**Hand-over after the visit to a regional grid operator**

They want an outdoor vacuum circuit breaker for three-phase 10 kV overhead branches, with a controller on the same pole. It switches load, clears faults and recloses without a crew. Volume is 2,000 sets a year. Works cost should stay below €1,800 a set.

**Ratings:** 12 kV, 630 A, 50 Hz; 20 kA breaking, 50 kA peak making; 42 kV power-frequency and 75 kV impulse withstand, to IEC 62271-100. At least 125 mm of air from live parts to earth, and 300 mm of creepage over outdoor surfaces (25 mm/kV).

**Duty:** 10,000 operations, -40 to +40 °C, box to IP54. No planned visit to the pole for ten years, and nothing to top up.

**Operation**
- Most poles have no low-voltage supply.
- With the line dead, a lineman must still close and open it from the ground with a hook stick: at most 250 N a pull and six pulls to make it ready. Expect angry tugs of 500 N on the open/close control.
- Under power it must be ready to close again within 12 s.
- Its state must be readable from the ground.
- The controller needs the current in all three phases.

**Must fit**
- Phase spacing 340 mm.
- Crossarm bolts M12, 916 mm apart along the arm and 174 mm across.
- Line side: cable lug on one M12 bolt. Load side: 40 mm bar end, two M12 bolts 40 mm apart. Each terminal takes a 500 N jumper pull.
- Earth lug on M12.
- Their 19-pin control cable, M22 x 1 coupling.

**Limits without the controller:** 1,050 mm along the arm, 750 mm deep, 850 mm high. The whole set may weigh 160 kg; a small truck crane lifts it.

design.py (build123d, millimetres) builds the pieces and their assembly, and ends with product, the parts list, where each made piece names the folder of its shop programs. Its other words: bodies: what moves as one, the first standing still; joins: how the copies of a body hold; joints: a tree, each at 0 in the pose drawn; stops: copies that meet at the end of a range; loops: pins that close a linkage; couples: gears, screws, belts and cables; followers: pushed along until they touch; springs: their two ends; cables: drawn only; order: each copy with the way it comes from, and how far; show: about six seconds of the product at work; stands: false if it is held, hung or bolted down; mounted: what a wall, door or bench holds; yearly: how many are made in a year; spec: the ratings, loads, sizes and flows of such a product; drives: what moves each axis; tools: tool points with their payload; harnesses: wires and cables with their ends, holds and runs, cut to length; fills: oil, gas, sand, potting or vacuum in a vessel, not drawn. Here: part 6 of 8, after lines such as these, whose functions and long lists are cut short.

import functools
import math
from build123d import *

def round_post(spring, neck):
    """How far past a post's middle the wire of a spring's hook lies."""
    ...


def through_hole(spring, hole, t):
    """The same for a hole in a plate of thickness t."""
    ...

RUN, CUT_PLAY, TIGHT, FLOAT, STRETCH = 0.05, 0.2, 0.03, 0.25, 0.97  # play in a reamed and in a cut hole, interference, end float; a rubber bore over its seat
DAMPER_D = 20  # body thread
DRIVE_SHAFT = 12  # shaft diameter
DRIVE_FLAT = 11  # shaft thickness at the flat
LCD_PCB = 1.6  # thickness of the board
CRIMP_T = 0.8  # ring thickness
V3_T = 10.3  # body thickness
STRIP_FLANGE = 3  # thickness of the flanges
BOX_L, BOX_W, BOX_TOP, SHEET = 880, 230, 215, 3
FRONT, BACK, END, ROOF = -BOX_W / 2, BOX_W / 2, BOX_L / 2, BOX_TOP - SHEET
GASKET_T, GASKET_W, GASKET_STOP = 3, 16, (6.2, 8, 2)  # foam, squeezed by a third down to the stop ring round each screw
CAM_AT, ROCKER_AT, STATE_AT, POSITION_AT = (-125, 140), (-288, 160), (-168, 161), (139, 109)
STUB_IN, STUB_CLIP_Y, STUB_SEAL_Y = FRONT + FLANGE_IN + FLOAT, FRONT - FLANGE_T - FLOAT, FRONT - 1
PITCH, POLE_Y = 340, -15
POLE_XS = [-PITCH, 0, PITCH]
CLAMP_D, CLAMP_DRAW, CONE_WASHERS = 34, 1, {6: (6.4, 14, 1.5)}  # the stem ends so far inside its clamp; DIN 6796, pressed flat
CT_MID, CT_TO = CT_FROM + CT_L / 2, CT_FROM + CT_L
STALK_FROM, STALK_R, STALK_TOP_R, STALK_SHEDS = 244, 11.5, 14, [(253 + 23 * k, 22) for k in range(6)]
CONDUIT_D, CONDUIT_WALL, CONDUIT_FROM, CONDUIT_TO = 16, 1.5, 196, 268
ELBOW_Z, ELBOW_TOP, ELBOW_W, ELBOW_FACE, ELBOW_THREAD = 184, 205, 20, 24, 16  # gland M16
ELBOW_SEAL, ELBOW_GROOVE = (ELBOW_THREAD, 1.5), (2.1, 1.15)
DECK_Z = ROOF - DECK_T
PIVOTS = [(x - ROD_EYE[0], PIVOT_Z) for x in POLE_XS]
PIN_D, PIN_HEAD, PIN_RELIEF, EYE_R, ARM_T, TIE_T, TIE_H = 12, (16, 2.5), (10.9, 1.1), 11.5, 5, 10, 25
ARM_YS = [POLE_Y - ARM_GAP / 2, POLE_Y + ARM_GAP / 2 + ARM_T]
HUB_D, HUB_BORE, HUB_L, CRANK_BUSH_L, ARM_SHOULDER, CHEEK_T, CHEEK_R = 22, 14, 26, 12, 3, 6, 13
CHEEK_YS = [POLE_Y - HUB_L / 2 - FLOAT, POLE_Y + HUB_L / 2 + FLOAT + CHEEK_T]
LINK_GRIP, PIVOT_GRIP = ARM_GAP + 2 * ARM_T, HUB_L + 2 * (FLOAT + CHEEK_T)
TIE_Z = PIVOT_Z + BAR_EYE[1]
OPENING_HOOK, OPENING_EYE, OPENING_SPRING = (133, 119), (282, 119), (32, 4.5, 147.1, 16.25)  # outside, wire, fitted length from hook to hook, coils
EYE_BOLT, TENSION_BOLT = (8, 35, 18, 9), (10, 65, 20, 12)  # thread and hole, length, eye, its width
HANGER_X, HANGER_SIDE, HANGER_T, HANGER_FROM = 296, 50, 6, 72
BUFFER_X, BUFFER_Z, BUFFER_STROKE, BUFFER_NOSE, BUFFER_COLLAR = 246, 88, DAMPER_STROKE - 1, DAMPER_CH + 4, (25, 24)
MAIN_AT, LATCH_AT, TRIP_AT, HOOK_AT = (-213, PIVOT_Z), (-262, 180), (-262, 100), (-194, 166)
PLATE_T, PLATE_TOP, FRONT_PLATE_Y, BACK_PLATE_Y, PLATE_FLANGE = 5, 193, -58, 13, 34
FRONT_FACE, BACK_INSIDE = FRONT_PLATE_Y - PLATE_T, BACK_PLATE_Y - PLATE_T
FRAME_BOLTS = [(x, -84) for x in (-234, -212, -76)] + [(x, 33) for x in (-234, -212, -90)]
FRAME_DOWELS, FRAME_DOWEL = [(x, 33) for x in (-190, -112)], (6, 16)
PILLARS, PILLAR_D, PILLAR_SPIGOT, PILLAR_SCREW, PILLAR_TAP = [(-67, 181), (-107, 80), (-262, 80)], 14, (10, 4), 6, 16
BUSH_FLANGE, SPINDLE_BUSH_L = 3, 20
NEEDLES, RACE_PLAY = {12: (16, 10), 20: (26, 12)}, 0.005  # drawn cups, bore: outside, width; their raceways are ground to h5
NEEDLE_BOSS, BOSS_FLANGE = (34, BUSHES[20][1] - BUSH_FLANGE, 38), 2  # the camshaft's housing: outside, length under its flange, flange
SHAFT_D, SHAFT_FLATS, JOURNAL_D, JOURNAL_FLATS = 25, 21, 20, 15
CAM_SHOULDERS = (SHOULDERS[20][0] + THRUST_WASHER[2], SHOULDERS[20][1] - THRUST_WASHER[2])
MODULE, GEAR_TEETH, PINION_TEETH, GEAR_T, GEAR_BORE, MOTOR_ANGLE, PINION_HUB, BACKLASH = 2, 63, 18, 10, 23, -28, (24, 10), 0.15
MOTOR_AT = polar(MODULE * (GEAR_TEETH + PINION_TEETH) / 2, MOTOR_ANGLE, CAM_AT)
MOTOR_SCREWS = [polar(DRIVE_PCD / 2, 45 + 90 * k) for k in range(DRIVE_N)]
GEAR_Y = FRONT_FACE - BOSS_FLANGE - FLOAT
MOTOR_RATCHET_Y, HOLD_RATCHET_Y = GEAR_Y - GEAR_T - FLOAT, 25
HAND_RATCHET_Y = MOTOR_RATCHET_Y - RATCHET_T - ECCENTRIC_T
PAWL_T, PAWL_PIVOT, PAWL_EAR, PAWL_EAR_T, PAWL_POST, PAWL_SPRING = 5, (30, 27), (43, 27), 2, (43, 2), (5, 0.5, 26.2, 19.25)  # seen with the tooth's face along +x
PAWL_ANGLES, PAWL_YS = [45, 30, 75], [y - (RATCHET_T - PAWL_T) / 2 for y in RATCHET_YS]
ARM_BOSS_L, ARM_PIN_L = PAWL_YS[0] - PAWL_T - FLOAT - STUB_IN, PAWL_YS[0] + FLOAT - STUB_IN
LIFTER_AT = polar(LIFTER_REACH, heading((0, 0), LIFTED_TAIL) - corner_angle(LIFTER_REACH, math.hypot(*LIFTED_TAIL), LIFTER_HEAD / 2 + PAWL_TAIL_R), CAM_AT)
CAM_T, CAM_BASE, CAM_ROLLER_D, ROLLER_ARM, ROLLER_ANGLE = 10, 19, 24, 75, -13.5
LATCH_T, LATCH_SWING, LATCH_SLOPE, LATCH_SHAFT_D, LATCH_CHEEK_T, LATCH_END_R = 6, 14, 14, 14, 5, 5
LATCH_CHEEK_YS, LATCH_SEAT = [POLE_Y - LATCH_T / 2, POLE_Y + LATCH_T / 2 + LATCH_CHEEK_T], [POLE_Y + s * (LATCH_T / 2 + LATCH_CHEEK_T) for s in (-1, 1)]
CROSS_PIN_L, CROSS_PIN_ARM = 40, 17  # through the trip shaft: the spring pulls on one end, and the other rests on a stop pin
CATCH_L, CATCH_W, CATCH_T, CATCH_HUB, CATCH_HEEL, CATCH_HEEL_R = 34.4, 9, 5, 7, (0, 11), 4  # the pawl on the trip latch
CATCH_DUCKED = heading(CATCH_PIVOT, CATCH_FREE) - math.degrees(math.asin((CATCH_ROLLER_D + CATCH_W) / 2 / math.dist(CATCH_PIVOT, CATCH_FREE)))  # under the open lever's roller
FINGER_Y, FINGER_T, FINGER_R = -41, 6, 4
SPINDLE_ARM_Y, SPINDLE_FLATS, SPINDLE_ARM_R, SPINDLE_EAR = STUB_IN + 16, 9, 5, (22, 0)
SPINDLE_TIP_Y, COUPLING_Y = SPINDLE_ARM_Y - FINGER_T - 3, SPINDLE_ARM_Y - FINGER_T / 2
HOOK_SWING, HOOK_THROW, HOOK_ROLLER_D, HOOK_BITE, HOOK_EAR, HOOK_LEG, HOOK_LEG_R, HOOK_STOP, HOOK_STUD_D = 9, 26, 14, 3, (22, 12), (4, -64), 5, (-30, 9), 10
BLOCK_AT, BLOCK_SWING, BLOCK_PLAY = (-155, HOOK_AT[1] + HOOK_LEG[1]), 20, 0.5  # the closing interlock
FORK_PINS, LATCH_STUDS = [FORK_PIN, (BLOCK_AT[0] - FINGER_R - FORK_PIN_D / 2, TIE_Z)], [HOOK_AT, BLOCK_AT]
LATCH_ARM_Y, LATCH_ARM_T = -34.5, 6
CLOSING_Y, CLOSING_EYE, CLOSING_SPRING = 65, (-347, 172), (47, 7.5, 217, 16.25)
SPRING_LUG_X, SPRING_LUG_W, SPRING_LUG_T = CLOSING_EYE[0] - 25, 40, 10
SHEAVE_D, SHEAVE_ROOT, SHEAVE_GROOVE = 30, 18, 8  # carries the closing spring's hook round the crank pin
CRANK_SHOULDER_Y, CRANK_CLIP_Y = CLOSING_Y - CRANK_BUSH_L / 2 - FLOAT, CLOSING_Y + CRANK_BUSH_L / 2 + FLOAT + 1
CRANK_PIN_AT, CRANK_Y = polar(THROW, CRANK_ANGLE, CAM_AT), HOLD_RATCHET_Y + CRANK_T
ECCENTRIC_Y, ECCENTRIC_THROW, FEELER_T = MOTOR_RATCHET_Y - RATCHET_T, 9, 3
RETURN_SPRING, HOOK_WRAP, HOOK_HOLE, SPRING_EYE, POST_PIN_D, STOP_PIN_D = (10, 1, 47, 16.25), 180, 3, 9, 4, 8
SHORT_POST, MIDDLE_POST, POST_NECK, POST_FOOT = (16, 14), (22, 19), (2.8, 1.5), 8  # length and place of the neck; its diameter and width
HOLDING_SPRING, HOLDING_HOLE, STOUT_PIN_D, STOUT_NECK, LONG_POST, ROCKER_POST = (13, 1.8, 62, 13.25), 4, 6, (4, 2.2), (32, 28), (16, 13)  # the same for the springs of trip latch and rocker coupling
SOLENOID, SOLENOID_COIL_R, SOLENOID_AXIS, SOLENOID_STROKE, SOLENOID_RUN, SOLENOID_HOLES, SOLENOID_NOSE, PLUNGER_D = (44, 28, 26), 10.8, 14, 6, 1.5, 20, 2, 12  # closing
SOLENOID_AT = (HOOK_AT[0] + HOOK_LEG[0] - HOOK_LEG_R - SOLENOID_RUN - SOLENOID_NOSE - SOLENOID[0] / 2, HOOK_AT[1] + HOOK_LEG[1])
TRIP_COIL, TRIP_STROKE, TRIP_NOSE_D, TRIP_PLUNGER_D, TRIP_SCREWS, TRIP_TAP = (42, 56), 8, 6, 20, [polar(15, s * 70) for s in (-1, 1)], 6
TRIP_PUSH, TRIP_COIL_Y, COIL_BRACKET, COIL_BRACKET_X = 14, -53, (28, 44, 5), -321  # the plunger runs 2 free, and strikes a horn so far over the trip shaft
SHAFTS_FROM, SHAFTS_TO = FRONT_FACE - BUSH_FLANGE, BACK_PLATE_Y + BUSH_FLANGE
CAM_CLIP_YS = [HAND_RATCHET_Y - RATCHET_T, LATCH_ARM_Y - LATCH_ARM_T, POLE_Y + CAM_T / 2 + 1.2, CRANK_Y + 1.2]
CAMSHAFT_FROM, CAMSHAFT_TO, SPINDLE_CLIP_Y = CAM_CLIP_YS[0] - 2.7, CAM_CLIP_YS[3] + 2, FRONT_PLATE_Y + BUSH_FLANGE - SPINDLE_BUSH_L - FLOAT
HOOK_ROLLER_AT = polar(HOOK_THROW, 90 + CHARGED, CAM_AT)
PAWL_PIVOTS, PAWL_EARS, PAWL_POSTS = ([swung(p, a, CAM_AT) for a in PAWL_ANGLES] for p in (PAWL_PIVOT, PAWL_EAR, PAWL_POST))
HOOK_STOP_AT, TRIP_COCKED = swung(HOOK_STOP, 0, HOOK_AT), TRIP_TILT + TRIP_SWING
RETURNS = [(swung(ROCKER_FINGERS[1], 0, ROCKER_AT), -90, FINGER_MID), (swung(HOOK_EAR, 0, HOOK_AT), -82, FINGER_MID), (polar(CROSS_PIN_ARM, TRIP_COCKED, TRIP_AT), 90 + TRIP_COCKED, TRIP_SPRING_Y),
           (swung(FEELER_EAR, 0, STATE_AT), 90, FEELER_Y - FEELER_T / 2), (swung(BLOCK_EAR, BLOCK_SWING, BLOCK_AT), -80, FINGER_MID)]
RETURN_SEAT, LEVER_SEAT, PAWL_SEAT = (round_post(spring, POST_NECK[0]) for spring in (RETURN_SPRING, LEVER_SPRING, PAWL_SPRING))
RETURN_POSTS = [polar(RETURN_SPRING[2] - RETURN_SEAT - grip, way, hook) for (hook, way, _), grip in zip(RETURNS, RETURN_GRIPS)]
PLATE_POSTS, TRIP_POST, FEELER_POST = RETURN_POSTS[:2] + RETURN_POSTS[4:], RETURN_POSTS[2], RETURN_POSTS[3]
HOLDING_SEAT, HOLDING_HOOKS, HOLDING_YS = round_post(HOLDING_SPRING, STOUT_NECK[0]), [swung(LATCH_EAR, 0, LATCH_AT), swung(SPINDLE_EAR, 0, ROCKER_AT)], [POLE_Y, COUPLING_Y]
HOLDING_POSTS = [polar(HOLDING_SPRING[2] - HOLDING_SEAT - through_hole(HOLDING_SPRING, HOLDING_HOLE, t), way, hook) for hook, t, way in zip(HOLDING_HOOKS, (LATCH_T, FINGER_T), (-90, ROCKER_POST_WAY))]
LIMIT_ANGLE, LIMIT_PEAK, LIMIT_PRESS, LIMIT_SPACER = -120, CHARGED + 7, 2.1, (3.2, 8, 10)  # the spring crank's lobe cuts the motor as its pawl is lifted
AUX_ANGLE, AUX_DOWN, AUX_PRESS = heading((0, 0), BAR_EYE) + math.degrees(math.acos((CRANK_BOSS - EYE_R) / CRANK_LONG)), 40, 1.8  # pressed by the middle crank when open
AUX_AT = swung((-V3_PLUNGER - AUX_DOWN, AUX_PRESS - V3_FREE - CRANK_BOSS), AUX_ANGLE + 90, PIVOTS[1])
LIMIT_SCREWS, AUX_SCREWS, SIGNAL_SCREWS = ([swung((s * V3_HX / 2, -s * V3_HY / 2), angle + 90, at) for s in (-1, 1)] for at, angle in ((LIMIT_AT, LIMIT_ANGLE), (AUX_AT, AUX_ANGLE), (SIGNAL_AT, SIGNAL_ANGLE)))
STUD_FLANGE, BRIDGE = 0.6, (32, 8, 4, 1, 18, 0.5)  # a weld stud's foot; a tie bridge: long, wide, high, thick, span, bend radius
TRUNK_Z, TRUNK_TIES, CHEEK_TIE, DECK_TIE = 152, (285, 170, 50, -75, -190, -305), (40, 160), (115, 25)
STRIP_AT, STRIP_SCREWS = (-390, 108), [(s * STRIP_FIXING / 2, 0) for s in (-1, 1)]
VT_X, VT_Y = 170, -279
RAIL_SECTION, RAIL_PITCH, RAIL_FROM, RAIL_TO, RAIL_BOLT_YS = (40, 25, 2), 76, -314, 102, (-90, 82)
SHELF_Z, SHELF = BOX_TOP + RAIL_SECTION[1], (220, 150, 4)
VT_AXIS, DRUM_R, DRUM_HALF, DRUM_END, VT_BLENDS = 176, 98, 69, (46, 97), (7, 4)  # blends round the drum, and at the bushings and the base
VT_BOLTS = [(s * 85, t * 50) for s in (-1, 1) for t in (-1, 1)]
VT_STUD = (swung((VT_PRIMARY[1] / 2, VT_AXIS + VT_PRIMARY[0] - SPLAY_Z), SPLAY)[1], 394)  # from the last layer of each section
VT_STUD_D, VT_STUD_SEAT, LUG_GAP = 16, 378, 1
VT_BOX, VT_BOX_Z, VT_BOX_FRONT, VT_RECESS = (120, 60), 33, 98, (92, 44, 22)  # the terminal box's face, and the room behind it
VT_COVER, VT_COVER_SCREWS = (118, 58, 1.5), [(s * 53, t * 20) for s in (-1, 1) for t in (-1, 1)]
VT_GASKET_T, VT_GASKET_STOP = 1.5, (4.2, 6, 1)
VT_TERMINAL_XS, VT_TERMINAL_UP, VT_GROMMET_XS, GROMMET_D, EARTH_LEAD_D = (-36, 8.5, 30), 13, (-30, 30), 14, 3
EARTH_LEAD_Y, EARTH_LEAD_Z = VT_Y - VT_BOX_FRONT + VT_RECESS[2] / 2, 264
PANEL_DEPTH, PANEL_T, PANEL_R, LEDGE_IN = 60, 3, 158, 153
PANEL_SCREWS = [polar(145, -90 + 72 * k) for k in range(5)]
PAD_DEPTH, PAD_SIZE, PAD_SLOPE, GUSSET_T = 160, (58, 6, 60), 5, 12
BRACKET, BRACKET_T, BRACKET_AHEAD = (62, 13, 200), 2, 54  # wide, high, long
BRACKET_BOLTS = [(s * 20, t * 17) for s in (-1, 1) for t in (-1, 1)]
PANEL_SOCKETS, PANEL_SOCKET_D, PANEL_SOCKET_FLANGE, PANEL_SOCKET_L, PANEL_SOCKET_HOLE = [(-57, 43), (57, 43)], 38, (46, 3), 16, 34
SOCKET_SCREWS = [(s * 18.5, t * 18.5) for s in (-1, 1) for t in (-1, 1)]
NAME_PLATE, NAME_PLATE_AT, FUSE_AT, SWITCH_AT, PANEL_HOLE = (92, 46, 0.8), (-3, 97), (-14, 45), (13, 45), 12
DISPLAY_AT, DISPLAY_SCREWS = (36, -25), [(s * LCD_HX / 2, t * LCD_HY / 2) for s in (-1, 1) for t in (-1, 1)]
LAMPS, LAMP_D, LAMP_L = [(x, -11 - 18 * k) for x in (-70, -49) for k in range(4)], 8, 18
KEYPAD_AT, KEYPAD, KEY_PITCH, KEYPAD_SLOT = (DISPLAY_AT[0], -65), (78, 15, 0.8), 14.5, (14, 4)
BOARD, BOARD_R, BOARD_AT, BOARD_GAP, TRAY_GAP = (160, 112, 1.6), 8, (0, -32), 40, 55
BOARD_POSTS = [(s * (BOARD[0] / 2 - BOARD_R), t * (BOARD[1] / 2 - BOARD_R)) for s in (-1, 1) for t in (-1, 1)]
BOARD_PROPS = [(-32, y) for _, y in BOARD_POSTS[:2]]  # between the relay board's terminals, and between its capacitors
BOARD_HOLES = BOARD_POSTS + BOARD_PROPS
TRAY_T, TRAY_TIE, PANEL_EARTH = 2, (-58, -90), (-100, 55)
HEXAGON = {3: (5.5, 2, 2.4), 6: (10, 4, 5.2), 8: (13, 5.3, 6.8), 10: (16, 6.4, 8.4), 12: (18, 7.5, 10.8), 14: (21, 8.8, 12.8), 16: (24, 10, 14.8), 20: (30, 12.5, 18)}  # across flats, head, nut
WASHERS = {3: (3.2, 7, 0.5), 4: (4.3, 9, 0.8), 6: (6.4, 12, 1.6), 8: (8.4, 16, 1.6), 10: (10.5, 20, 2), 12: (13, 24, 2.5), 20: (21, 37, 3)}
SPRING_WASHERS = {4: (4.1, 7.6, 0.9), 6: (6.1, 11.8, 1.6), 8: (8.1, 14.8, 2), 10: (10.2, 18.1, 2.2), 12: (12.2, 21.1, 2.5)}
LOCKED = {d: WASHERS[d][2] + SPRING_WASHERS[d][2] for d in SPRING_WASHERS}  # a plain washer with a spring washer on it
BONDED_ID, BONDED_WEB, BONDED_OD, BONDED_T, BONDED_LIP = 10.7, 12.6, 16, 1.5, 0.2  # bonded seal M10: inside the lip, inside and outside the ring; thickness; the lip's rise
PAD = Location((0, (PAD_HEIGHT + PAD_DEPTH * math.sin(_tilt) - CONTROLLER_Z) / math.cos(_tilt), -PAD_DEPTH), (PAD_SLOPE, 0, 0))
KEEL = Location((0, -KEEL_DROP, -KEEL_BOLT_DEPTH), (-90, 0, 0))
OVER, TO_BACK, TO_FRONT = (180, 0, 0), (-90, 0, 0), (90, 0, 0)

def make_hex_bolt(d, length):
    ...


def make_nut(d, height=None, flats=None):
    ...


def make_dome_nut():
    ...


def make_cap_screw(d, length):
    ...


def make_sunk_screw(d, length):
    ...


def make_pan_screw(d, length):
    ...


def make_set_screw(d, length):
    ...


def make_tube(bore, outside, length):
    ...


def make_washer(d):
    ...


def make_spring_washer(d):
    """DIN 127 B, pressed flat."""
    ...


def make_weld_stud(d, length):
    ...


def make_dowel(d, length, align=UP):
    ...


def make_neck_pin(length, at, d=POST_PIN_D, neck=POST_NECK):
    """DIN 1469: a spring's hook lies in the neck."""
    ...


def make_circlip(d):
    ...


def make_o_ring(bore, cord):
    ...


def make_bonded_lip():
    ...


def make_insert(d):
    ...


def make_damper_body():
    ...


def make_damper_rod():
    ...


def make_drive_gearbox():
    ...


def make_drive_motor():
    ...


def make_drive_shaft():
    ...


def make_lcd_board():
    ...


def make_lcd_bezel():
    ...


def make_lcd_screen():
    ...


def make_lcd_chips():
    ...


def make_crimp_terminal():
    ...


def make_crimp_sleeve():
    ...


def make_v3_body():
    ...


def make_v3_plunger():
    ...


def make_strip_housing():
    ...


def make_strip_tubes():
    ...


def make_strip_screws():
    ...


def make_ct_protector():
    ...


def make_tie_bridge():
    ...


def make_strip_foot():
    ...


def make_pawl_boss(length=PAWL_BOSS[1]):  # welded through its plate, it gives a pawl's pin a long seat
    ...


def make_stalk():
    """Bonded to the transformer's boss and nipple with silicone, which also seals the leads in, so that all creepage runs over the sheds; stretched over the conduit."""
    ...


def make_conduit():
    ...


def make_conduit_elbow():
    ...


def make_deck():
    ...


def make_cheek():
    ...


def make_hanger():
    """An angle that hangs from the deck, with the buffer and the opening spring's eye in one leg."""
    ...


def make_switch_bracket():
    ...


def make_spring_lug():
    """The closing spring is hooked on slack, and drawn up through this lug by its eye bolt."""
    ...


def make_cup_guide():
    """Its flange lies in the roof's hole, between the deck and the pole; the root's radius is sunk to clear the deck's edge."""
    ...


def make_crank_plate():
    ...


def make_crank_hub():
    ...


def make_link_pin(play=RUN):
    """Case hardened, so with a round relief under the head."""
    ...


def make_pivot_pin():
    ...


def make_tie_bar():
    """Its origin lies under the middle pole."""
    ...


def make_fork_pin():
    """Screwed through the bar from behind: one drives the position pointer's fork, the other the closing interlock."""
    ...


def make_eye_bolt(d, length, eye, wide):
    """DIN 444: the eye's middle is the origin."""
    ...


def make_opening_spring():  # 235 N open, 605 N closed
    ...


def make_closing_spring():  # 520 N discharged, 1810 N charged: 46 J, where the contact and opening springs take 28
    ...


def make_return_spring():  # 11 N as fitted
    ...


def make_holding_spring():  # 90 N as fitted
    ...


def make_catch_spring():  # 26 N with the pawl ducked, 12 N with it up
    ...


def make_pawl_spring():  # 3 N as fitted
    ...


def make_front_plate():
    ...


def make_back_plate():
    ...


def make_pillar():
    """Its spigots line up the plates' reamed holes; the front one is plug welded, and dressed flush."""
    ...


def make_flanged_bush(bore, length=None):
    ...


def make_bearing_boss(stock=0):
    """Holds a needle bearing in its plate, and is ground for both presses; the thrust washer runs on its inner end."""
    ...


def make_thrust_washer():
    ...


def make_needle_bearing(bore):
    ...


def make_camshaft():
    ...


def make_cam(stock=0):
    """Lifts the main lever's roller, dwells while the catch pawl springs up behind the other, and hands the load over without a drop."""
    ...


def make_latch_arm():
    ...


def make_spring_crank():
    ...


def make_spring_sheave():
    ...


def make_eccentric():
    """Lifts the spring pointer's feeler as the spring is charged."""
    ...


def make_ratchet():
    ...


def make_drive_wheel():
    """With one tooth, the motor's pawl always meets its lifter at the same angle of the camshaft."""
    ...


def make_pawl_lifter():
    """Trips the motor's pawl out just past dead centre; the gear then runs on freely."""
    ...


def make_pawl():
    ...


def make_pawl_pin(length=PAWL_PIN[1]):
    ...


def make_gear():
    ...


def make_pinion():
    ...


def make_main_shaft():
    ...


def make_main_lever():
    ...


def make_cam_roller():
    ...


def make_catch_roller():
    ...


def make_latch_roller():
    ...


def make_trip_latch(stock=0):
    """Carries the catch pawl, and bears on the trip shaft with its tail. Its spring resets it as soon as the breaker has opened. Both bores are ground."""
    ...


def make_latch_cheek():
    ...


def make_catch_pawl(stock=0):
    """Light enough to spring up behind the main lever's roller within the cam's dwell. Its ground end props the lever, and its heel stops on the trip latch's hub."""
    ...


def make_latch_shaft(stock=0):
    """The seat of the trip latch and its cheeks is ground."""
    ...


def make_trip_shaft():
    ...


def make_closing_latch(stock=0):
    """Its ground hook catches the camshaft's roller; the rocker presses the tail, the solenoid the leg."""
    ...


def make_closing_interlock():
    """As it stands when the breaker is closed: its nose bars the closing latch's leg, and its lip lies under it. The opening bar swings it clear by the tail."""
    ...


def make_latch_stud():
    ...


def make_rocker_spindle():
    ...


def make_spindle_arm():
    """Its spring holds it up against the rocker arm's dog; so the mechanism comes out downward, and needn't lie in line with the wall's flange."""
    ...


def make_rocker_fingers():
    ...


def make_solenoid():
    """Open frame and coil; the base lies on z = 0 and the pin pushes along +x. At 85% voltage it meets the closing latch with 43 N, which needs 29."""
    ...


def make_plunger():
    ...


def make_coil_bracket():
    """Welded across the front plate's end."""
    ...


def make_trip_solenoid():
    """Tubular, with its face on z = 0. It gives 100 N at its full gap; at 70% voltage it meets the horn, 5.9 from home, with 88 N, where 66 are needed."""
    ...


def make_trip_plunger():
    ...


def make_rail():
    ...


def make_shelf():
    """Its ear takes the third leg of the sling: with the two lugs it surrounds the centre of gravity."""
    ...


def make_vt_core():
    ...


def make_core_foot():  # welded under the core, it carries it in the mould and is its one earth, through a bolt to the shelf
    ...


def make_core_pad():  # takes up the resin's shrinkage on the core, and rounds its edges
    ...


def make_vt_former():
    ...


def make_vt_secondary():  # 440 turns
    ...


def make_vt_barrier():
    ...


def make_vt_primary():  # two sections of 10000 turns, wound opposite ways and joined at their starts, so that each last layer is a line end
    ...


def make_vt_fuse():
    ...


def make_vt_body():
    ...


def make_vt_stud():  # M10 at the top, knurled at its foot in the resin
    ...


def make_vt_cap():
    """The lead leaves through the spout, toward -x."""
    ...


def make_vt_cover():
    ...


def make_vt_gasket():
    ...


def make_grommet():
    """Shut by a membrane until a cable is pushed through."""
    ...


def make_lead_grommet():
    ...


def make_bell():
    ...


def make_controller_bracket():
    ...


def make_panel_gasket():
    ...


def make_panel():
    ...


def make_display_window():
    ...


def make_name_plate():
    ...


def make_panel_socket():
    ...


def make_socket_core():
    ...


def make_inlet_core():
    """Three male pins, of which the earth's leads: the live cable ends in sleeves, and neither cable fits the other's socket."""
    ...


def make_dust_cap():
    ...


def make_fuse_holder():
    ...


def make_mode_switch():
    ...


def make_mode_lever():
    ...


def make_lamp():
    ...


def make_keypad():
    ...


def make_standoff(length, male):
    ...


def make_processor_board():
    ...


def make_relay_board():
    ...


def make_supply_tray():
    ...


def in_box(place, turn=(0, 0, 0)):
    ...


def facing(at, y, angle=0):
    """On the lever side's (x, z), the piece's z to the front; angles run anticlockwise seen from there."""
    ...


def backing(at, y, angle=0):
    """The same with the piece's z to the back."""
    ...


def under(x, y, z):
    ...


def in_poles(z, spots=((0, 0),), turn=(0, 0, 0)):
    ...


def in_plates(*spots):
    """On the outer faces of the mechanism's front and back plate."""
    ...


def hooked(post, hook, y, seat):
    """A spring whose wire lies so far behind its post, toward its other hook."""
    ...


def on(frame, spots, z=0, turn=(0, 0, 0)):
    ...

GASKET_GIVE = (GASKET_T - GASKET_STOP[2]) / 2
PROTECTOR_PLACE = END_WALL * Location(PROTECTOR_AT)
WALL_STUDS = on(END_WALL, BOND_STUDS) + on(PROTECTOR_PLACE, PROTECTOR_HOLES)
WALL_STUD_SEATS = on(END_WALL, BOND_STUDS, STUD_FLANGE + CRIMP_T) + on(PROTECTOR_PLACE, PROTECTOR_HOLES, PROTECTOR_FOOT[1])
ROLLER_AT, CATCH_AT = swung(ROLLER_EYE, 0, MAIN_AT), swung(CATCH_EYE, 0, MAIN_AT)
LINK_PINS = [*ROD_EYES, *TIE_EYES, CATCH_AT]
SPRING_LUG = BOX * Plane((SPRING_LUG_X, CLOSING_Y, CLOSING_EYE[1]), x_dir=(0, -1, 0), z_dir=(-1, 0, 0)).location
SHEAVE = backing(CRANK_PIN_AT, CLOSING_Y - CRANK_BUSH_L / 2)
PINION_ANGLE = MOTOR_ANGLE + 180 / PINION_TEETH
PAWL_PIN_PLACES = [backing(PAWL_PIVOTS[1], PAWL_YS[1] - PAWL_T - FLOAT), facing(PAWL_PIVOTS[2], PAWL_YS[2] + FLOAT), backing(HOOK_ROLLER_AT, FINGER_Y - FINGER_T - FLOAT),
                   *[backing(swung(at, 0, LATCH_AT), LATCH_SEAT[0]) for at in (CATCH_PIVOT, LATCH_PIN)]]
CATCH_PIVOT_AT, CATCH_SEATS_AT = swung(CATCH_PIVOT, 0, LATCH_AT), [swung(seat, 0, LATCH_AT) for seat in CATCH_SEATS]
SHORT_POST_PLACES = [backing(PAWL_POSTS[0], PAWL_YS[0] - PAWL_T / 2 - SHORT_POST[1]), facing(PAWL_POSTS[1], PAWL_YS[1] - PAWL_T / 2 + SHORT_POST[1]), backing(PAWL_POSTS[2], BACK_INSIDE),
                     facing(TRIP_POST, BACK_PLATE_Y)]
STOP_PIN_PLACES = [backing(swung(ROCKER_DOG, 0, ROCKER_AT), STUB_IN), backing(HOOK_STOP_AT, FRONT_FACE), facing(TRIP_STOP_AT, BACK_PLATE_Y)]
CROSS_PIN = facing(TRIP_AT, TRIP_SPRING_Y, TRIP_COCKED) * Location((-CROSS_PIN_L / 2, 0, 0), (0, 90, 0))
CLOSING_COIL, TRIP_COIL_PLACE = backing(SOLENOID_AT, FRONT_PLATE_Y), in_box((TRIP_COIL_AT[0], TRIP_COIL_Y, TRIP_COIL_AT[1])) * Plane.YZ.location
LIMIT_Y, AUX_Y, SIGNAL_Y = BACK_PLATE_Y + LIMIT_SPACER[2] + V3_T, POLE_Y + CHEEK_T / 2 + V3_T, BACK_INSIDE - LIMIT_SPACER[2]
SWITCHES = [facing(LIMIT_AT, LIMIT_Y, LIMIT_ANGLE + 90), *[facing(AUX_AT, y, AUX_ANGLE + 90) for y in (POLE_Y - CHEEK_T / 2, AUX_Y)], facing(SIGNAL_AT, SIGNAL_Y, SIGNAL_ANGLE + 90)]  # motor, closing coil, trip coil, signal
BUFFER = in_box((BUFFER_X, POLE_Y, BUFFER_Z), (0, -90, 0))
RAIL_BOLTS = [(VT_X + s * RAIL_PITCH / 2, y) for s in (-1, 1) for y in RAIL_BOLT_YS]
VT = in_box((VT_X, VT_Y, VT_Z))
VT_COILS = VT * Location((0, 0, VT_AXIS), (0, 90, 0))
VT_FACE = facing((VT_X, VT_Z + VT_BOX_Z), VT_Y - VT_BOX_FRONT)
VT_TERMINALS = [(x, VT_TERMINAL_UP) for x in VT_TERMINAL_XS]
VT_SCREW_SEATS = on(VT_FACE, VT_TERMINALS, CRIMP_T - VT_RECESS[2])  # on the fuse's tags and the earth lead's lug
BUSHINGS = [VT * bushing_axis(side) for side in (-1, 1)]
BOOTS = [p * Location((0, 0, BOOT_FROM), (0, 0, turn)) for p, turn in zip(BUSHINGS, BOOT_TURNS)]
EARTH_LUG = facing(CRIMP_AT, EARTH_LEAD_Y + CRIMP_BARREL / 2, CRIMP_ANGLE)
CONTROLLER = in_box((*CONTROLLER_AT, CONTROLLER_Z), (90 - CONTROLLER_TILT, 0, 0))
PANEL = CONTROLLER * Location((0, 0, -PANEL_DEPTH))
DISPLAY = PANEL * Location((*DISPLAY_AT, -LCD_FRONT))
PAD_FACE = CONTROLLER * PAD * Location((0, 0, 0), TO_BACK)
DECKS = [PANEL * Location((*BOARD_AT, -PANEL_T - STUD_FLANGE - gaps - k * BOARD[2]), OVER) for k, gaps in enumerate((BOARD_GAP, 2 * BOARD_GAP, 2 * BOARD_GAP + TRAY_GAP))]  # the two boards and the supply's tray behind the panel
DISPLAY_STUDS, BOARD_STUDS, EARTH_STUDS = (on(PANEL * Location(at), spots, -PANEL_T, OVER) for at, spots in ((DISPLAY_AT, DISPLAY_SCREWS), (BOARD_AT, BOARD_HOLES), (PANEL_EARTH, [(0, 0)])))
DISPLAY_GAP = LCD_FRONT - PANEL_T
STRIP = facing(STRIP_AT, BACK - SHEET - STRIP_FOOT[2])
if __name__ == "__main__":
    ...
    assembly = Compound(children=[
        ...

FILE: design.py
        *[in_box((x, CT_MID, STALK_FROM)) * make_stalk() for x in POLE_XS],  # Stalk
        *[in_box((x, CT_MID, CONDUIT_FROM)) * make_conduit() for x in POLE_XS],  # Conduit
        *[in_box((x, BACK, ELBOW_Z)) * make_conduit_elbow() for x in POLE_XS],  # Conduit elbow
        *[facing((x, ELBOW_Z), BACK + ELBOW_GROOVE[1] / 2) * make_o_ring(*ELBOW_SEAL) for x in POLE_XS],  # Elbow seal
        *[facing((x, ELBOW_Z), BACK - SHEET) * make_nut(ELBOW_THREAD, 8) for x in POLE_XS],  # Elbow nut
        *[facing((x, TRUNK_Z), BACK - SHEET) * make_tie_bridge() for x in TRUNK_TIES],  # Tie bridge
        *[p * make_tie_bridge() for p in (backing(CHEEK_TIE, CHEEK_YS[1]), under(*DECK_TIE, DECK_Z))],  # Deck tie bridge
        facing(STRIP_AT, BACK - SHEET) * make_strip_foot(),  # Strip foot
        STRIP * make_strip_housing(),  # Terminal strip
        STRIP * make_strip_tubes(),  # Strip tubes
        STRIP * make_strip_screws(),  # Strip clamps
        *[p * make_pan_screw(3, 6) for p in on(STRIP, STRIP_SCREWS, STRIP_FLANGE)],  # Strip screw
        PROTECTOR_PLACE * make_ct_protector(),  # CT protector
        *[p * make_weld_stud(4, 10) for p in WALL_STUDS],  # Wall stud
        *[p * make_spring_washer(4) for p in WALL_STUD_SEATS],  # Wall stud washer
        *[p * Pos(Z=SPRING_WASHERS[4][2]) * make_nut(4, 3.2, 7) for p in WALL_STUD_SEATS],  # Wall stud nut

        in_box((0, 0, DECK_Z)) * make_deck(),  # Deck
        *[facing(at, y) * make_cheek() for at in PIVOTS for y in CHEEK_YS],  # Cheek
        in_box((HANGER_X, POLE_Y, HANGER_FROM)) * make_hanger(),  # Hanger
        SPRING_LUG * make_spring_lug(),  # Spring lug
        in_box((CLOSING_EYE[0], CLOSING_Y, CLOSING_EYE[1]), (90, -90, 0)) * make_eye_bolt(*TENSION_BOLT),  # Tension bolt
        *[SPRING_LUG * p * make_nut(10) for p in (Rot(*OVER), Pos(Z=SPRING_LUG_T))],  # Tension nut
        *[under(*p, ROOF) * make_dowel(*FRAME_DOWEL) for p in FRAME_DOWELS],  # Frame dowel
        *[p * make_cup_guide() for p in in_poles(ROOF)],  # Cup guide
        *[facing(at, y) * make_crank_plate() for at in PIVOTS for y in ARM_YS],  # Crank plate
        *[facing(at, POLE_Y + HUB_L / 2) * make_crank_hub() for at in PIVOTS],  # Crank hub
        *[place(at, POLE_Y + s * HUB_L / 2) * make_tube(PIN_D, HUB_BORE, CRANK_BUSH_L) for at in PIVOTS for place, s in ((backing, -1), (facing, 1))],  # Crank bush
        *[backing(at, POLE_Y - PIVOT_GRIP / 2) * make_pivot_pin() for at in PIVOTS],  # Pivot pin
        *[backing(at, POLE_Y + PIVOT_GRIP / 2 + 0.1) * make_circlip(PIN_D) for at in PIVOTS],  # Pivot circlip
        *[facing(at, POLE_Y + LINK_GRIP / 2) * make_link_pin() for at in LINK_PINS],  # Link pin
        facing(ROLLER_AT, POLE_Y + LINK_GRIP / 2) * make_link_pin(RACE_PLAY),  # Roller pin
        *[facing(at, POLE_Y - LINK_GRIP / 2 - 0.1) * make_circlip(PIN_D) for at in [*LINK_PINS, ROLLER_AT]],  # Link circlip
        facing((0, TIE_Z), POLE_Y + TIE_T / 2) * make_tie_bar(),  # Tie bar
        *[backing(at, POLE_Y + TIE_T / 2) * make_fork_pin() for at in FORK_PINS],  # Fork pin
        hooked(OPENING_EYE, OPENING_HOOK, POLE_Y, through_hole(OPENING_SPRING, EYE_BOLT[0], EYE_BOLT[3])) * make_opening_spring(),  # Opening spring
        in_box((OPENING_EYE[0], POLE_Y, OPENING_EYE[1]), (0, 90, 0)) * make_eye_bolt(*EYE_BOLT),  # Eye bolt
        in_box((HANGER_X + HANGER_T, POLE_Y, OPENING_EYE[1]), (0, 90, 0)) * make_nut(8),  # Eye nut
        BUFFER * Location((0, 0, -BUFFER_NOSE)) * make_damper_body(),  # Buffer body
        BUFFER * Location((0, 0, -BUFFER_NOSE - BUFFER_STROKE)) * make_damper_rod(),  # Buffer rod
        BUFFER * Location((0, 0, 0), OVER) * make_tube(DAMPER_D, *BUFFER_COLLAR),  # Stop collar
        in_box((HANGER_X + HANGER_T, POLE_Y, BUFFER_Z), (0, 90, 0)) * make_nut(DAMPER_D, 8, 24),  # Buffer nut

        facing(CAM_AT, FRONT_PLATE_Y) * make_front_plate(),  # Front plate
        facing(CAM_AT, BACK_PLATE_Y) * make_back_plate(),  # Back plate
        *[under(x, y, DECK_Z - PLATE_T) * make_spring_washer(8) for x, y in FRAME_BOLTS],  # Frame lock washer
        *[under(x, y, DECK_Z - PLATE_T - SPRING_WASHERS[8][2]) * make_cap_screw(8, 14) for x, y in FRAME_BOLTS],  # Frame screw
        *[backing(at, FRONT_PLATE_Y - PILLAR_SPIGOT[1]) * make_pillar() for at in PILLARS],  # Pillar
        *[backing(at, BACK_PLATE_Y) * make_tube(*CONE_WASHERS[6]) for at in PILLARS],  # Pillar washer
        *[backing(at, BACK_PLATE_Y + CONE_WASHERS[6][2]) * make_cap_screw(PILLAR_SCREW, 16) for at in PILLARS],  # Back pillar screw
        *[p * make_flanged_bush(20) for p in in_plates(MAIN_AT)],  # Main bush
        *[p * make_flanged_bush(12) for p in in_plates(LATCH_AT)],  # Latch bush
        *[p * make_flanged_bush(10) for p in in_plates(TRIP_AT)],  # Trip bush
        *[p * make_bearing_boss() for p in in_plates(CAM_AT)],  # Bearing boss
        *[p * Location((0, 0, BOSS_FLANGE / 2), OVER) * make_needle_bearing(JOURNAL_D) for p in in_plates(CAM_AT)],  # Camshaft bearing
        backing(ROCKER_AT, FRONT_PLATE_Y) * make_flanged_bush(12, SPINDLE_BUSH_L),  # Spindle bush
        backing(CAM_AT, CAMSHAFT_FROM) * make_camshaft(),  # Camshaft
        *[place(CAM_AT, y) * make_thrust_washer() for place, y in zip((facing, backing), CAM_SHOULDERS)],  # Thrust washer
        facing(CAM_AT, POLE_Y + CAM_T / 2) * make_cam(),  # Cam
        facing(CAM_AT, LATCH_ARM_Y) * make_latch_arm(),  # Latch arm
        facing(HOOK_ROLLER_AT, FINGER_Y) * make_latch_roller(),  # Latch roller
        backing(CAM_AT, HOLD_RATCHET_Y) * make_spring_crank(),  # Spring crank
        SHEAVE * make_spring_sheave(),  # Spring sheave
        SHEAVE * make_tube(PIN_D, HUB_BORE, CRANK_BUSH_L),  # Sheave bush
        facing(CRANK_PIN_AT, CRANK_CLIP_Y) * make_circlip(PIN_D),  # Sheave circlip
        hooked(CRANK_PIN_AT, CLOSING_EYE, CLOSING_Y, round_post(CLOSING_SPRING, SHEAVE_ROOT)) * make_closing_spring(),  # Closing spring
        facing(CAM_AT, ECCENTRIC_Y) * make_eccentric(),  # Eccentric
        *[facing(CAM_AT, *seat) * make_ratchet() for seat in ((HAND_RATCHET_Y, 0), (HOLD_RATCHET_Y, 180))],  # Ratchet
        facing(CAM_AT, MOTOR_RATCHET_Y) * make_drive_wheel(),  # Drive wheel
        facing(LIFTER_AT, FRONT_PLATE_Y) * make_pawl_lifter(),  # Pawl lifter
        *[facing(CAM_AT, y) * make_circlip(20) for y in CAM_CLIP_YS[::3]],  # End circlip
        *[facing(CAM_AT, y, 180) * make_circlip(25) for y in CAM_CLIP_YS[1:3]],  # Cam circlip
        *[facing(at, y, a) * make_pawl() for at, y, a in zip(PAWL_PIVOTS, PAWL_YS, PAWL_ANGLES)],  # Pawl
        *[p * make_pawl_pin() for p in PAWL_PIN_PLACES],  # Pawl pin
        facing(PAWL_PIVOTS[0], PAWL_YS[0] + FLOAT) * make_pawl_pin(ARM_PIN_L),  # Arm pin
        backing(PAWL_PIVOTS[0], STUB_IN) * make_pawl_boss(ARM_BOSS_L),  # Arm boss
        backing(PAWL_PIVOTS[2], BACK_INSIDE) * make_pawl_boss(),  # Plate boss
        *[hooked(post, ear, y - PAWL_T / 2, PAWL_SEAT) * make_pawl_spring() for post, ear, y in zip(PAWL_POSTS, PAWL_EARS, PAWL_YS)],  # Pawl spring
        facing(CAM_AT, GEAR_Y, MOTOR_ANGLE) * make_gear(),  # Gear
        facing(CAM_AT, GEAR_Y) * make_tube(JOURNAL_D, GEAR_BORE, GEAR_T),  # Gear bush
        facing(MOTOR_AT, GEAR_Y, PINION_ANGLE) * make_pinion(),  # Pinion
        facing(MOTOR_AT, GEAR_Y, PINION_ANGLE) * Location((DRIVE_FLAT - DRIVE_SHAFT / 2 + 6, 0, GEAR_T + PINION_HUB[1] / 2), (0, 90, 0)) * make_set_screw(5, 6),  # Pinion screw
        facing(MOTOR_AT, FRONT_PLATE_Y) * make_drive_gearbox(),  # Gearbox
        facing(MOTOR_AT, FRONT_PLATE_Y) * make_drive_motor(),  # Motor
        facing(MOTOR_AT, FRONT_PLATE_Y, PINION_ANGLE) * make_drive_shaft(),  # Motor shaft
        *[p * make_sunk_screw(5, 12) for p in on(facing(MOTOR_AT, FRONT_FACE), MOTOR_SCREWS)],  # Motor screw
        backing(MAIN_AT, SHAFTS_FROM) * make_main_shaft(),  # Main shaft
        *[facing(MAIN_AT, y) * make_main_lever() for y in ARM_YS],  # Main lever
        facing(ROLLER_AT, POLE_Y + TIE_T / 2) * make_cam_roller(),  # Cam roller
        facing(ROLLER_AT, POLE_Y + TIE_T / 2) * make_needle_bearing(PIN_D),  # Roller bearing
        facing(CATCH_AT, POLE_Y + TIE_T / 2) * make_catch_roller(),  # Catch roller
        backing(LATCH_AT, SHAFTS_FROM) * make_latch_shaft(),  # Latch shaft
        facing(LATCH_AT, POLE_Y + LATCH_T / 2) * make_trip_latch(),  # Trip latch
        *[facing(LATCH_AT, y) * make_latch_cheek() for y in LATCH_CHEEK_YS],  # Latch cheek
        facing(CATCH_PIVOT_AT, POLE_Y + CATCH_T / 2, CATCH_DUCKED) * make_catch_pawl(),  # Catch pawl
        hooked(*CATCH_SEATS_AT, POLE_Y, 0) * make_catch_spring(),  # Catch spring
        backing(TRIP_AT, SHAFTS_FROM, TRIP_COCKED) * make_trip_shaft(),  # Trip shaft
        *[backing(at, FRONT_FACE) * make_latch_stud() for at in LATCH_STUDS],  # Latch stud
        facing(HOOK_AT, FINGER_Y) * make_closing_latch(),  # Closing latch
        facing(BLOCK_AT, FINGER_Y, BLOCK_SWING) * make_closing_interlock(),  # Closing interlock
        *[backing(at, FINGER_Y + 0.1) * make_circlip(HOOK_STUD_D) for at in LATCH_STUDS],  # Stud circlip
        backing(ROCKER_AT, SPINDLE_TIP_Y) * make_rocker_spindle(),  # Rocker spindle
        facing(ROCKER_AT, FINGER_Y) * make_rocker_fingers(),  # Rocker fingers
        *[facing(ROCKER_AT, y) * make_circlip(12) for y in (SPINDLE_CLIP_Y, SPINDLE_ARM_Y - FINGER_T)],  # Spindle circlip
        facing(ROCKER_AT, SPINDLE_ARM_Y) * make_spindle_arm(),  # Spindle arm
        *[p * make_dowel(STOP_PIN_D, 22) for p in STOP_PIN_PLACES],  # Stop pin
        *[p * make_neck_pin(*SHORT_POST) for p in SHORT_POST_PLACES],  # Short post
        *[backing(at, FRONT_FACE) * make_neck_pin(*MIDDLE_POST) for at in PLATE_POSTS],  # Middle post
        CROSS_PIN * make_neck_pin(CROSS_PIN_L, CROSS_PIN_L / 2 + CROSS_PIN_ARM),  # Cross pin
        facing(HOLDING_POSTS[0], BACK_PLATE_Y) * make_neck_pin(*LONG_POST, STOUT_PIN_D, STOUT_NECK),  # Long post
        backing(HOLDING_POSTS[1], STUB_IN) * make_neck_pin(*ROCKER_POST, STOUT_PIN_D, STOUT_NECK),  # Rocker post
        *[hooked(post, hook, y, HOLDING_SEAT) * make_holding_spring() for post, hook, y in zip(HOLDING_POSTS, HOLDING_HOOKS, HOLDING_YS)],  # Holding spring
        *[hooked(post, hook, y, RETURN_SEAT) * make_return_spring() for (hook, _, y), post in zip(RETURNS, RETURN_POSTS)],  # Return spring
        CLOSING_COIL * make_solenoid(),  # Solenoid
        CLOSING_COIL * make_plunger(),  # Plunger
        *[facing((SOLENOID_AT[0] + s * SOLENOID_HOLES / 2, SOLENOID_AT[1]), FRONT_FACE) * make_pan_screw(4, 8) for s in (-1, 1)],  # Solenoid screw
        TRIP_COIL_PLACE * make_trip_solenoid(),  # Trip solenoid
        TRIP_COIL_PLACE * make_trip_plunger(),  # Trip plunger
        TRIP_COIL_PLACE * make_coil_bracket(),  # Coil bracket
        *[p * make_sunk_screw(4, 10) for p in on(TRIP_COIL_PLACE, TRIP_SCREWS, COIL_BRACKET[2])],  # Trip screw

        *[p * make_v3_body() for p in SWITCHES],  # Microswitch
        *[p * Location((0, -press, 0)) * make_v3_plunger() for p, press in zip(SWITCHES, (0, AUX_PRESS, AUX_PRESS, 0))],  # Switch plunger
        *[backing(at, y) * make_tube(*LIMIT_SPACER) for places, y in ((LIMIT_SCREWS, BACK_PLATE_Y), (SIGNAL_SCREWS, SIGNAL_Y)) for at in places],  # Switch spacer
        *[place(at, y) * make_pan_screw(3, 30) for place, places, y in ((backing, LIMIT_SCREWS, LIMIT_Y), (backing, AUX_SCREWS, AUX_Y), (facing, SIGNAL_SCREWS, SIGNAL_Y - V3_T)) for at in places],  # Switch screw
        *[facing(at, y) * make_washer(3) for places, y in ((LIMIT_SCREWS, BACK_INSIDE), (SIGNAL_SCREWS, BACK_PLATE_Y + WASHERS[3][2])) for at in places],  # Switch washer
        *[facing(at, y) * make_nut(3) for places, y in ((AUX_SCREWS, 2 * POLE_Y - AUX_Y), (LIMIT_SCREWS, BACK_INSIDE - WASHERS[3][2]), (SIGNAL_SCREWS, BACK_PLATE_Y + WASHERS[3][2] + HEXAGON[3][2])) for at in places],  # Switch nut
        facing(AUX_AT, POLE_Y + CHEEK_T / 2) * make_switch_bracket(),  # Switch bracket

        *[in_box((VT_X + s * RAIL_PITCH / 2, RAIL_TO, BOX_TOP + RAIL_SECTION[1] / 2)) * make_rail() for s in (-1, 1)],  # Rail
        *[in_box((*p, SHELF_Z)) * make_washer(10) for p in RAIL_BOLTS],  # Rail washer
        *[in_box((*p, BOX_TOP + RAIL_SECTION[2])) * make_tube(10.5, 20, RAIL_SECTION[1] - 2 * RAIL_SECTION[2]) for p in RAIL_BOLTS],  # Rail spacer
        *[in_box((*p, SHELF_Z + WASHERS[10][2])) * make_spring_washer(10) for p in RAIL_BOLTS],  # Rail lock washer
        *[in_box((*p, SHELF_Z + LOCKED[10])) * make_hex_bolt(10, 45) for p in RAIL_BOLTS],  # Rail bolt
        *[under(*p, ROOF) * make_tube(BONDED_WEB, BONDED_OD, BONDED_T) for p in RAIL_BOLTS],  # Rail seal ring
        *[under(*p, ROOF) * make_bonded_lip() for p in RAIL_BOLTS],  # Rail seal lip
        *[under(*p, ROOF - BONDED_T) * make_dome_nut() for p in RAIL_BOLTS],  # Rail nut
        in_box((VT_X, VT_Y, SHELF_Z)) * make_shelf(),  # Shelf
        VT * make_vt_body(),  # VT body
        VT * Location((0, 0, VT_AXIS)) * make_vt_core(),  # VT core
        VT * Location((0, 0, VT_AXIS)) * make_core_pad(),  # Core pad
        VT_COILS * make_vt_former(),  # VT former
        VT_COILS * make_vt_secondary(),  # VT secondary
        VT_COILS * make_vt_barrier(),  # VT barrier
        VT_COILS * make_vt_primary(),  # VT primary
        *[p * make_insert(10) for p in on(VT, VT_BOLTS)],  # VT insert
        *[p * make_spring_washer(10) for p in on(VT, VT_BOLTS, -SHELF[2], OVER)],  # Shelf lock washer
        *[p * make_hex_bolt(10, 25) for p in on(VT, VT_BOLTS, -SHELF[2] - SPRING_WASHERS[10][2], OVER)],  # VT bolt
        VT * make_core_foot(),  # Core foot
        VT * Location((0, 0, -SHELF[2]), OVER) * make_spring_washer(8),  # Core lock washer
        VT * Location((0, 0, -SHELF[2] - SPRING_WASHERS[8][2]), OVER) * make_hex_bolt(8, 20),  # Core bolt
        *[p * Location((0, 0, VT_STUD[0])) * make_vt_stud() for p in BUSHINGS],  # VT stud
        *[p * Location((0, 0, VT_STUD_SEAT + LUG_GAP)) * make_spring_washer(10) for p in BUSHINGS],  # VT lock washer
        *[p * Location((0, 0, VT_STUD_SEAT + LUG_GAP + SPRING_WASHERS[10][2])) * make_nut(10) for p in BUSHINGS],  # VT nut
        *[p * make_vt_cap() for p in BOOTS],  # VT cap
        *[p * make_insert(6) for p in on(VT_FACE, VT_TERMINALS, -VT_RECESS[2], OVER)],  # VT terminal
        VT_FACE * Location((sum(VT_TERMINAL_XS[:2]) / 2, VT_TERMINAL_UP, -VT_RECESS[2])) * make_vt_fuse(),  # VT fuse
        *[p * make_spring_washer(6) for p in VT_SCREW_SEATS],  # VT terminal washer
        *[p * Location((0, 0, SPRING_WASHERS[6][2])) * make_pan_screw(6, 12) for p in VT_SCREW_SEATS],  # VT terminal screw
        VT_FACE * Pos(Z=(VT_GASKET_STOP[2] - VT_GASKET_T) / 2) * make_vt_gasket(),  # VT gasket
        *[p * make_tube(*VT_GASKET_STOP) for p in on(VT_FACE, VT_COVER_SCREWS)],  # VT stop ring
        VT_FACE * Location((0, 0, VT_GASKET_STOP[2])) * make_vt_cover(),  # VT cover
        *[p * make_insert(4) for p in on(VT_FACE, VT_COVER_SCREWS, 0, OVER)],  # VT cover insert
        *[p * make_pan_screw(4, 10) for p in on(VT_FACE, VT_COVER_SCREWS, VT_GASKET_STOP[2] + VT_COVER[2])],  # VT cover screw
        *[VT * Location((x, VT_RECESS[2] / 2 - VT_BOX_FRONT, VT_BOX_Z - VT_BOX[1] / 2)) * make_grommet() for x in VT_GROMMET_XS],  # Grommet
        in_box((VT_X + VT_RECESS[0] / 2, EARTH_LEAD_Y, EARTH_LEAD_Z), (0, -90, 0)) * make_lead_grommet(),  # Lead grommet
        EARTH_LUG * make_crimp_terminal(),  # Earth lug
        EARTH_LUG * make_crimp_sleeve(),  # Earth lug sleeve

        CONTROLLER * make_bell(),  # Bell
        CONTROLLER * KEEL * make_insert(20),  # Keel insert
        CONTROLLER * KEEL * Rot(*OVER) * make_washer(20),  # Keel washer
        CONTROLLER * KEEL * Location((0, 0, -WASHERS[20][2]), OVER) * make_hex_bolt(20, 18),  # Keel bolt
        CONTROLLER * PAD * make_controller_bracket(),  # Controller bracket
        *[p * make_hex_bolt(6, 16) for p in on(PAD_FACE, BRACKET_BOLTS, -BRACKET_T, OVER)],  # Bracket bolt
        *[p * make_washer(6) for p in on(PAD_FACE, BRACKET_BOLTS, PAD_SIZE[1])],  # Bracket washer
        *[p * make_nut(6) for p in on(PAD_FACE, BRACKET_BOLTS, PAD_SIZE[1] + WASHERS[6][2])],  # Bracket nut
        *[p * make_insert(6) for p in on(PANEL, PANEL_SCREWS, -PANEL_T - GASKET_STOP[2], OVER)],  # Bell insert
        PANEL * Pos(Z=GASKET_GIVE - PANEL_T) * make_panel_gasket(),  # Panel gasket
        *[p * make_tube(*GASKET_STOP) for p in on(PANEL, PANEL_SCREWS, -PANEL_T, OVER)],  # Panel stop ring
        PANEL * make_panel(),  # Panel
        *[p * make_washer(6) for p in on(PANEL, PANEL_SCREWS)],  # Panel washer
        *[p * make_spring_washer(6) for p in on(PANEL, PANEL_SCREWS, WASHERS[6][2])],  # Panel lock washer
        *[p * make_cap_screw(6, 16) for p in on(PANEL, PANEL_SCREWS, LOCKED[6])],  # Panel screw
        PANEL * Location(NAME_PLATE_AT) * make_name_plate(),  # Name plate
        PANEL * Location(DISPLAY_AT) * make_display_window(),  # Display window
        PANEL * Location(PANEL_SOCKETS[0]) * make_panel_socket(),  # Inlet socket
        PANEL * Location(PANEL_SOCKETS[0]) * make_inlet_core(),  # Inlet core
        PANEL * Location(PANEL_SOCKETS[1]) * make_panel_socket(),  # Panel socket
        PANEL * Location(PANEL_SOCKETS[1]) * make_socket_core(),  # Socket core
        *[q * make_pan_screw(3, 6) for p in on(PANEL, PANEL_SOCKETS) for q in on(p, SOCKET_SCREWS, PANEL_SOCKET_FLANGE[1])],  # Socket screw
        PANEL * Location((*PANEL_SOCKETS[1], PANEL_SOCKET_L)) * make_dust_cap(),  # Dust cap
        PANEL * Location(FUSE_AT) * make_fuse_holder(),  # Fuse holder
        PANEL * Location(SWITCH_AT) * make_mode_switch(),  # Mode switch
        PANEL * Location(SWITCH_AT) * make_mode_lever(),  # Mode lever
        *[p * make_nut(PANEL_HOLE, 3, 15) for p in on(PANEL, [FUSE_AT, SWITCH_AT], -PANEL_T, OVER)],  # Panel nut
        *[p * make_lamp() for p in on(PANEL, LAMPS[:3] + LAMPS[4:7])],  # Signal lamp
        PANEL * Location(LAMPS[3]) * make_lamp(),  # Green lamp
        PANEL * Location(LAMPS[7]) * make_lamp(),  # Red lamp
        PANEL * Location(KEYPAD_AT) * make_keypad(),  # Keypad
        DISPLAY * make_lcd_board(),  # Display board
        DISPLAY * make_lcd_bezel(),  # Display bezel
        DISPLAY * make_lcd_screen(),  # Display screen
        DISPLAY * make_lcd_chips(),  # Display chips
        *[p * make_nut(LAMP_D, 2, 10) for p in on(PANEL, LAMPS, -PANEL_T, OVER)],  # Lamp nut
        *[p * make_weld_stud(2.5, 10) for p in DISPLAY_STUDS],  # Display stud
        *[p * Pos(Z=STUD_FLANGE) * make_tube(2.7, 5, DISPLAY_GAP - STUD_FLANGE) for p in DISPLAY_STUDS],  # Display spacer
        *[p * Pos(Z=DISPLAY_GAP + LCD_PCB) * make_nut(2.5, 2, 5) for p in DISPLAY_STUDS],  # Display nut
        *[p * make_weld_stud(4, 10) for p in EARTH_STUDS],  # Panel earth stud
        *[p * Pos(Z=STUD_FLANGE + CRIMP_T) * make_spring_washer(4) for p in EARTH_STUDS],  # Panel earth washer
        *[p * Pos(Z=STUD_FLANGE + CRIMP_T + SPRING_WASHERS[4][2]) * make_nut(4, 3.2, 7) for p in EARTH_STUDS],  # Panel earth nut
        *[p * make_weld_stud(3, 8) for p in BOARD_STUDS],  # Board stud
        *[p * Pos(Z=STUD_FLANGE) * make_standoff(BOARD_GAP, male=False) for p in BOARD_STUDS],  # Board standoff
        DECKS[0] * make_processor_board(),  # Processor board
        DECKS[1] * make_relay_board(),  # Relay board
        *[p * make_standoff(BOARD_GAP, male=True) for p in on(DECKS[0], BOARD_HOLES, BOARD[2])],  # Board spacer
        *[p * make_pan_screw(3, 8) for p in on(DECKS[1], BOARD_PROPS, BOARD[2])],  # Board screw
        *[p * make_standoff(TRAY_GAP, male=True) for p in on(DECKS[1], BOARD_POSTS, BOARD[2])],  # Tray spacer
        DECKS[2] * make_supply_tray(),  # Supply tray
        *[p * make_pan_screw(3, 8) for p in on(DECKS[2], BOARD_POSTS, TRAY_T)],  # Tray screw
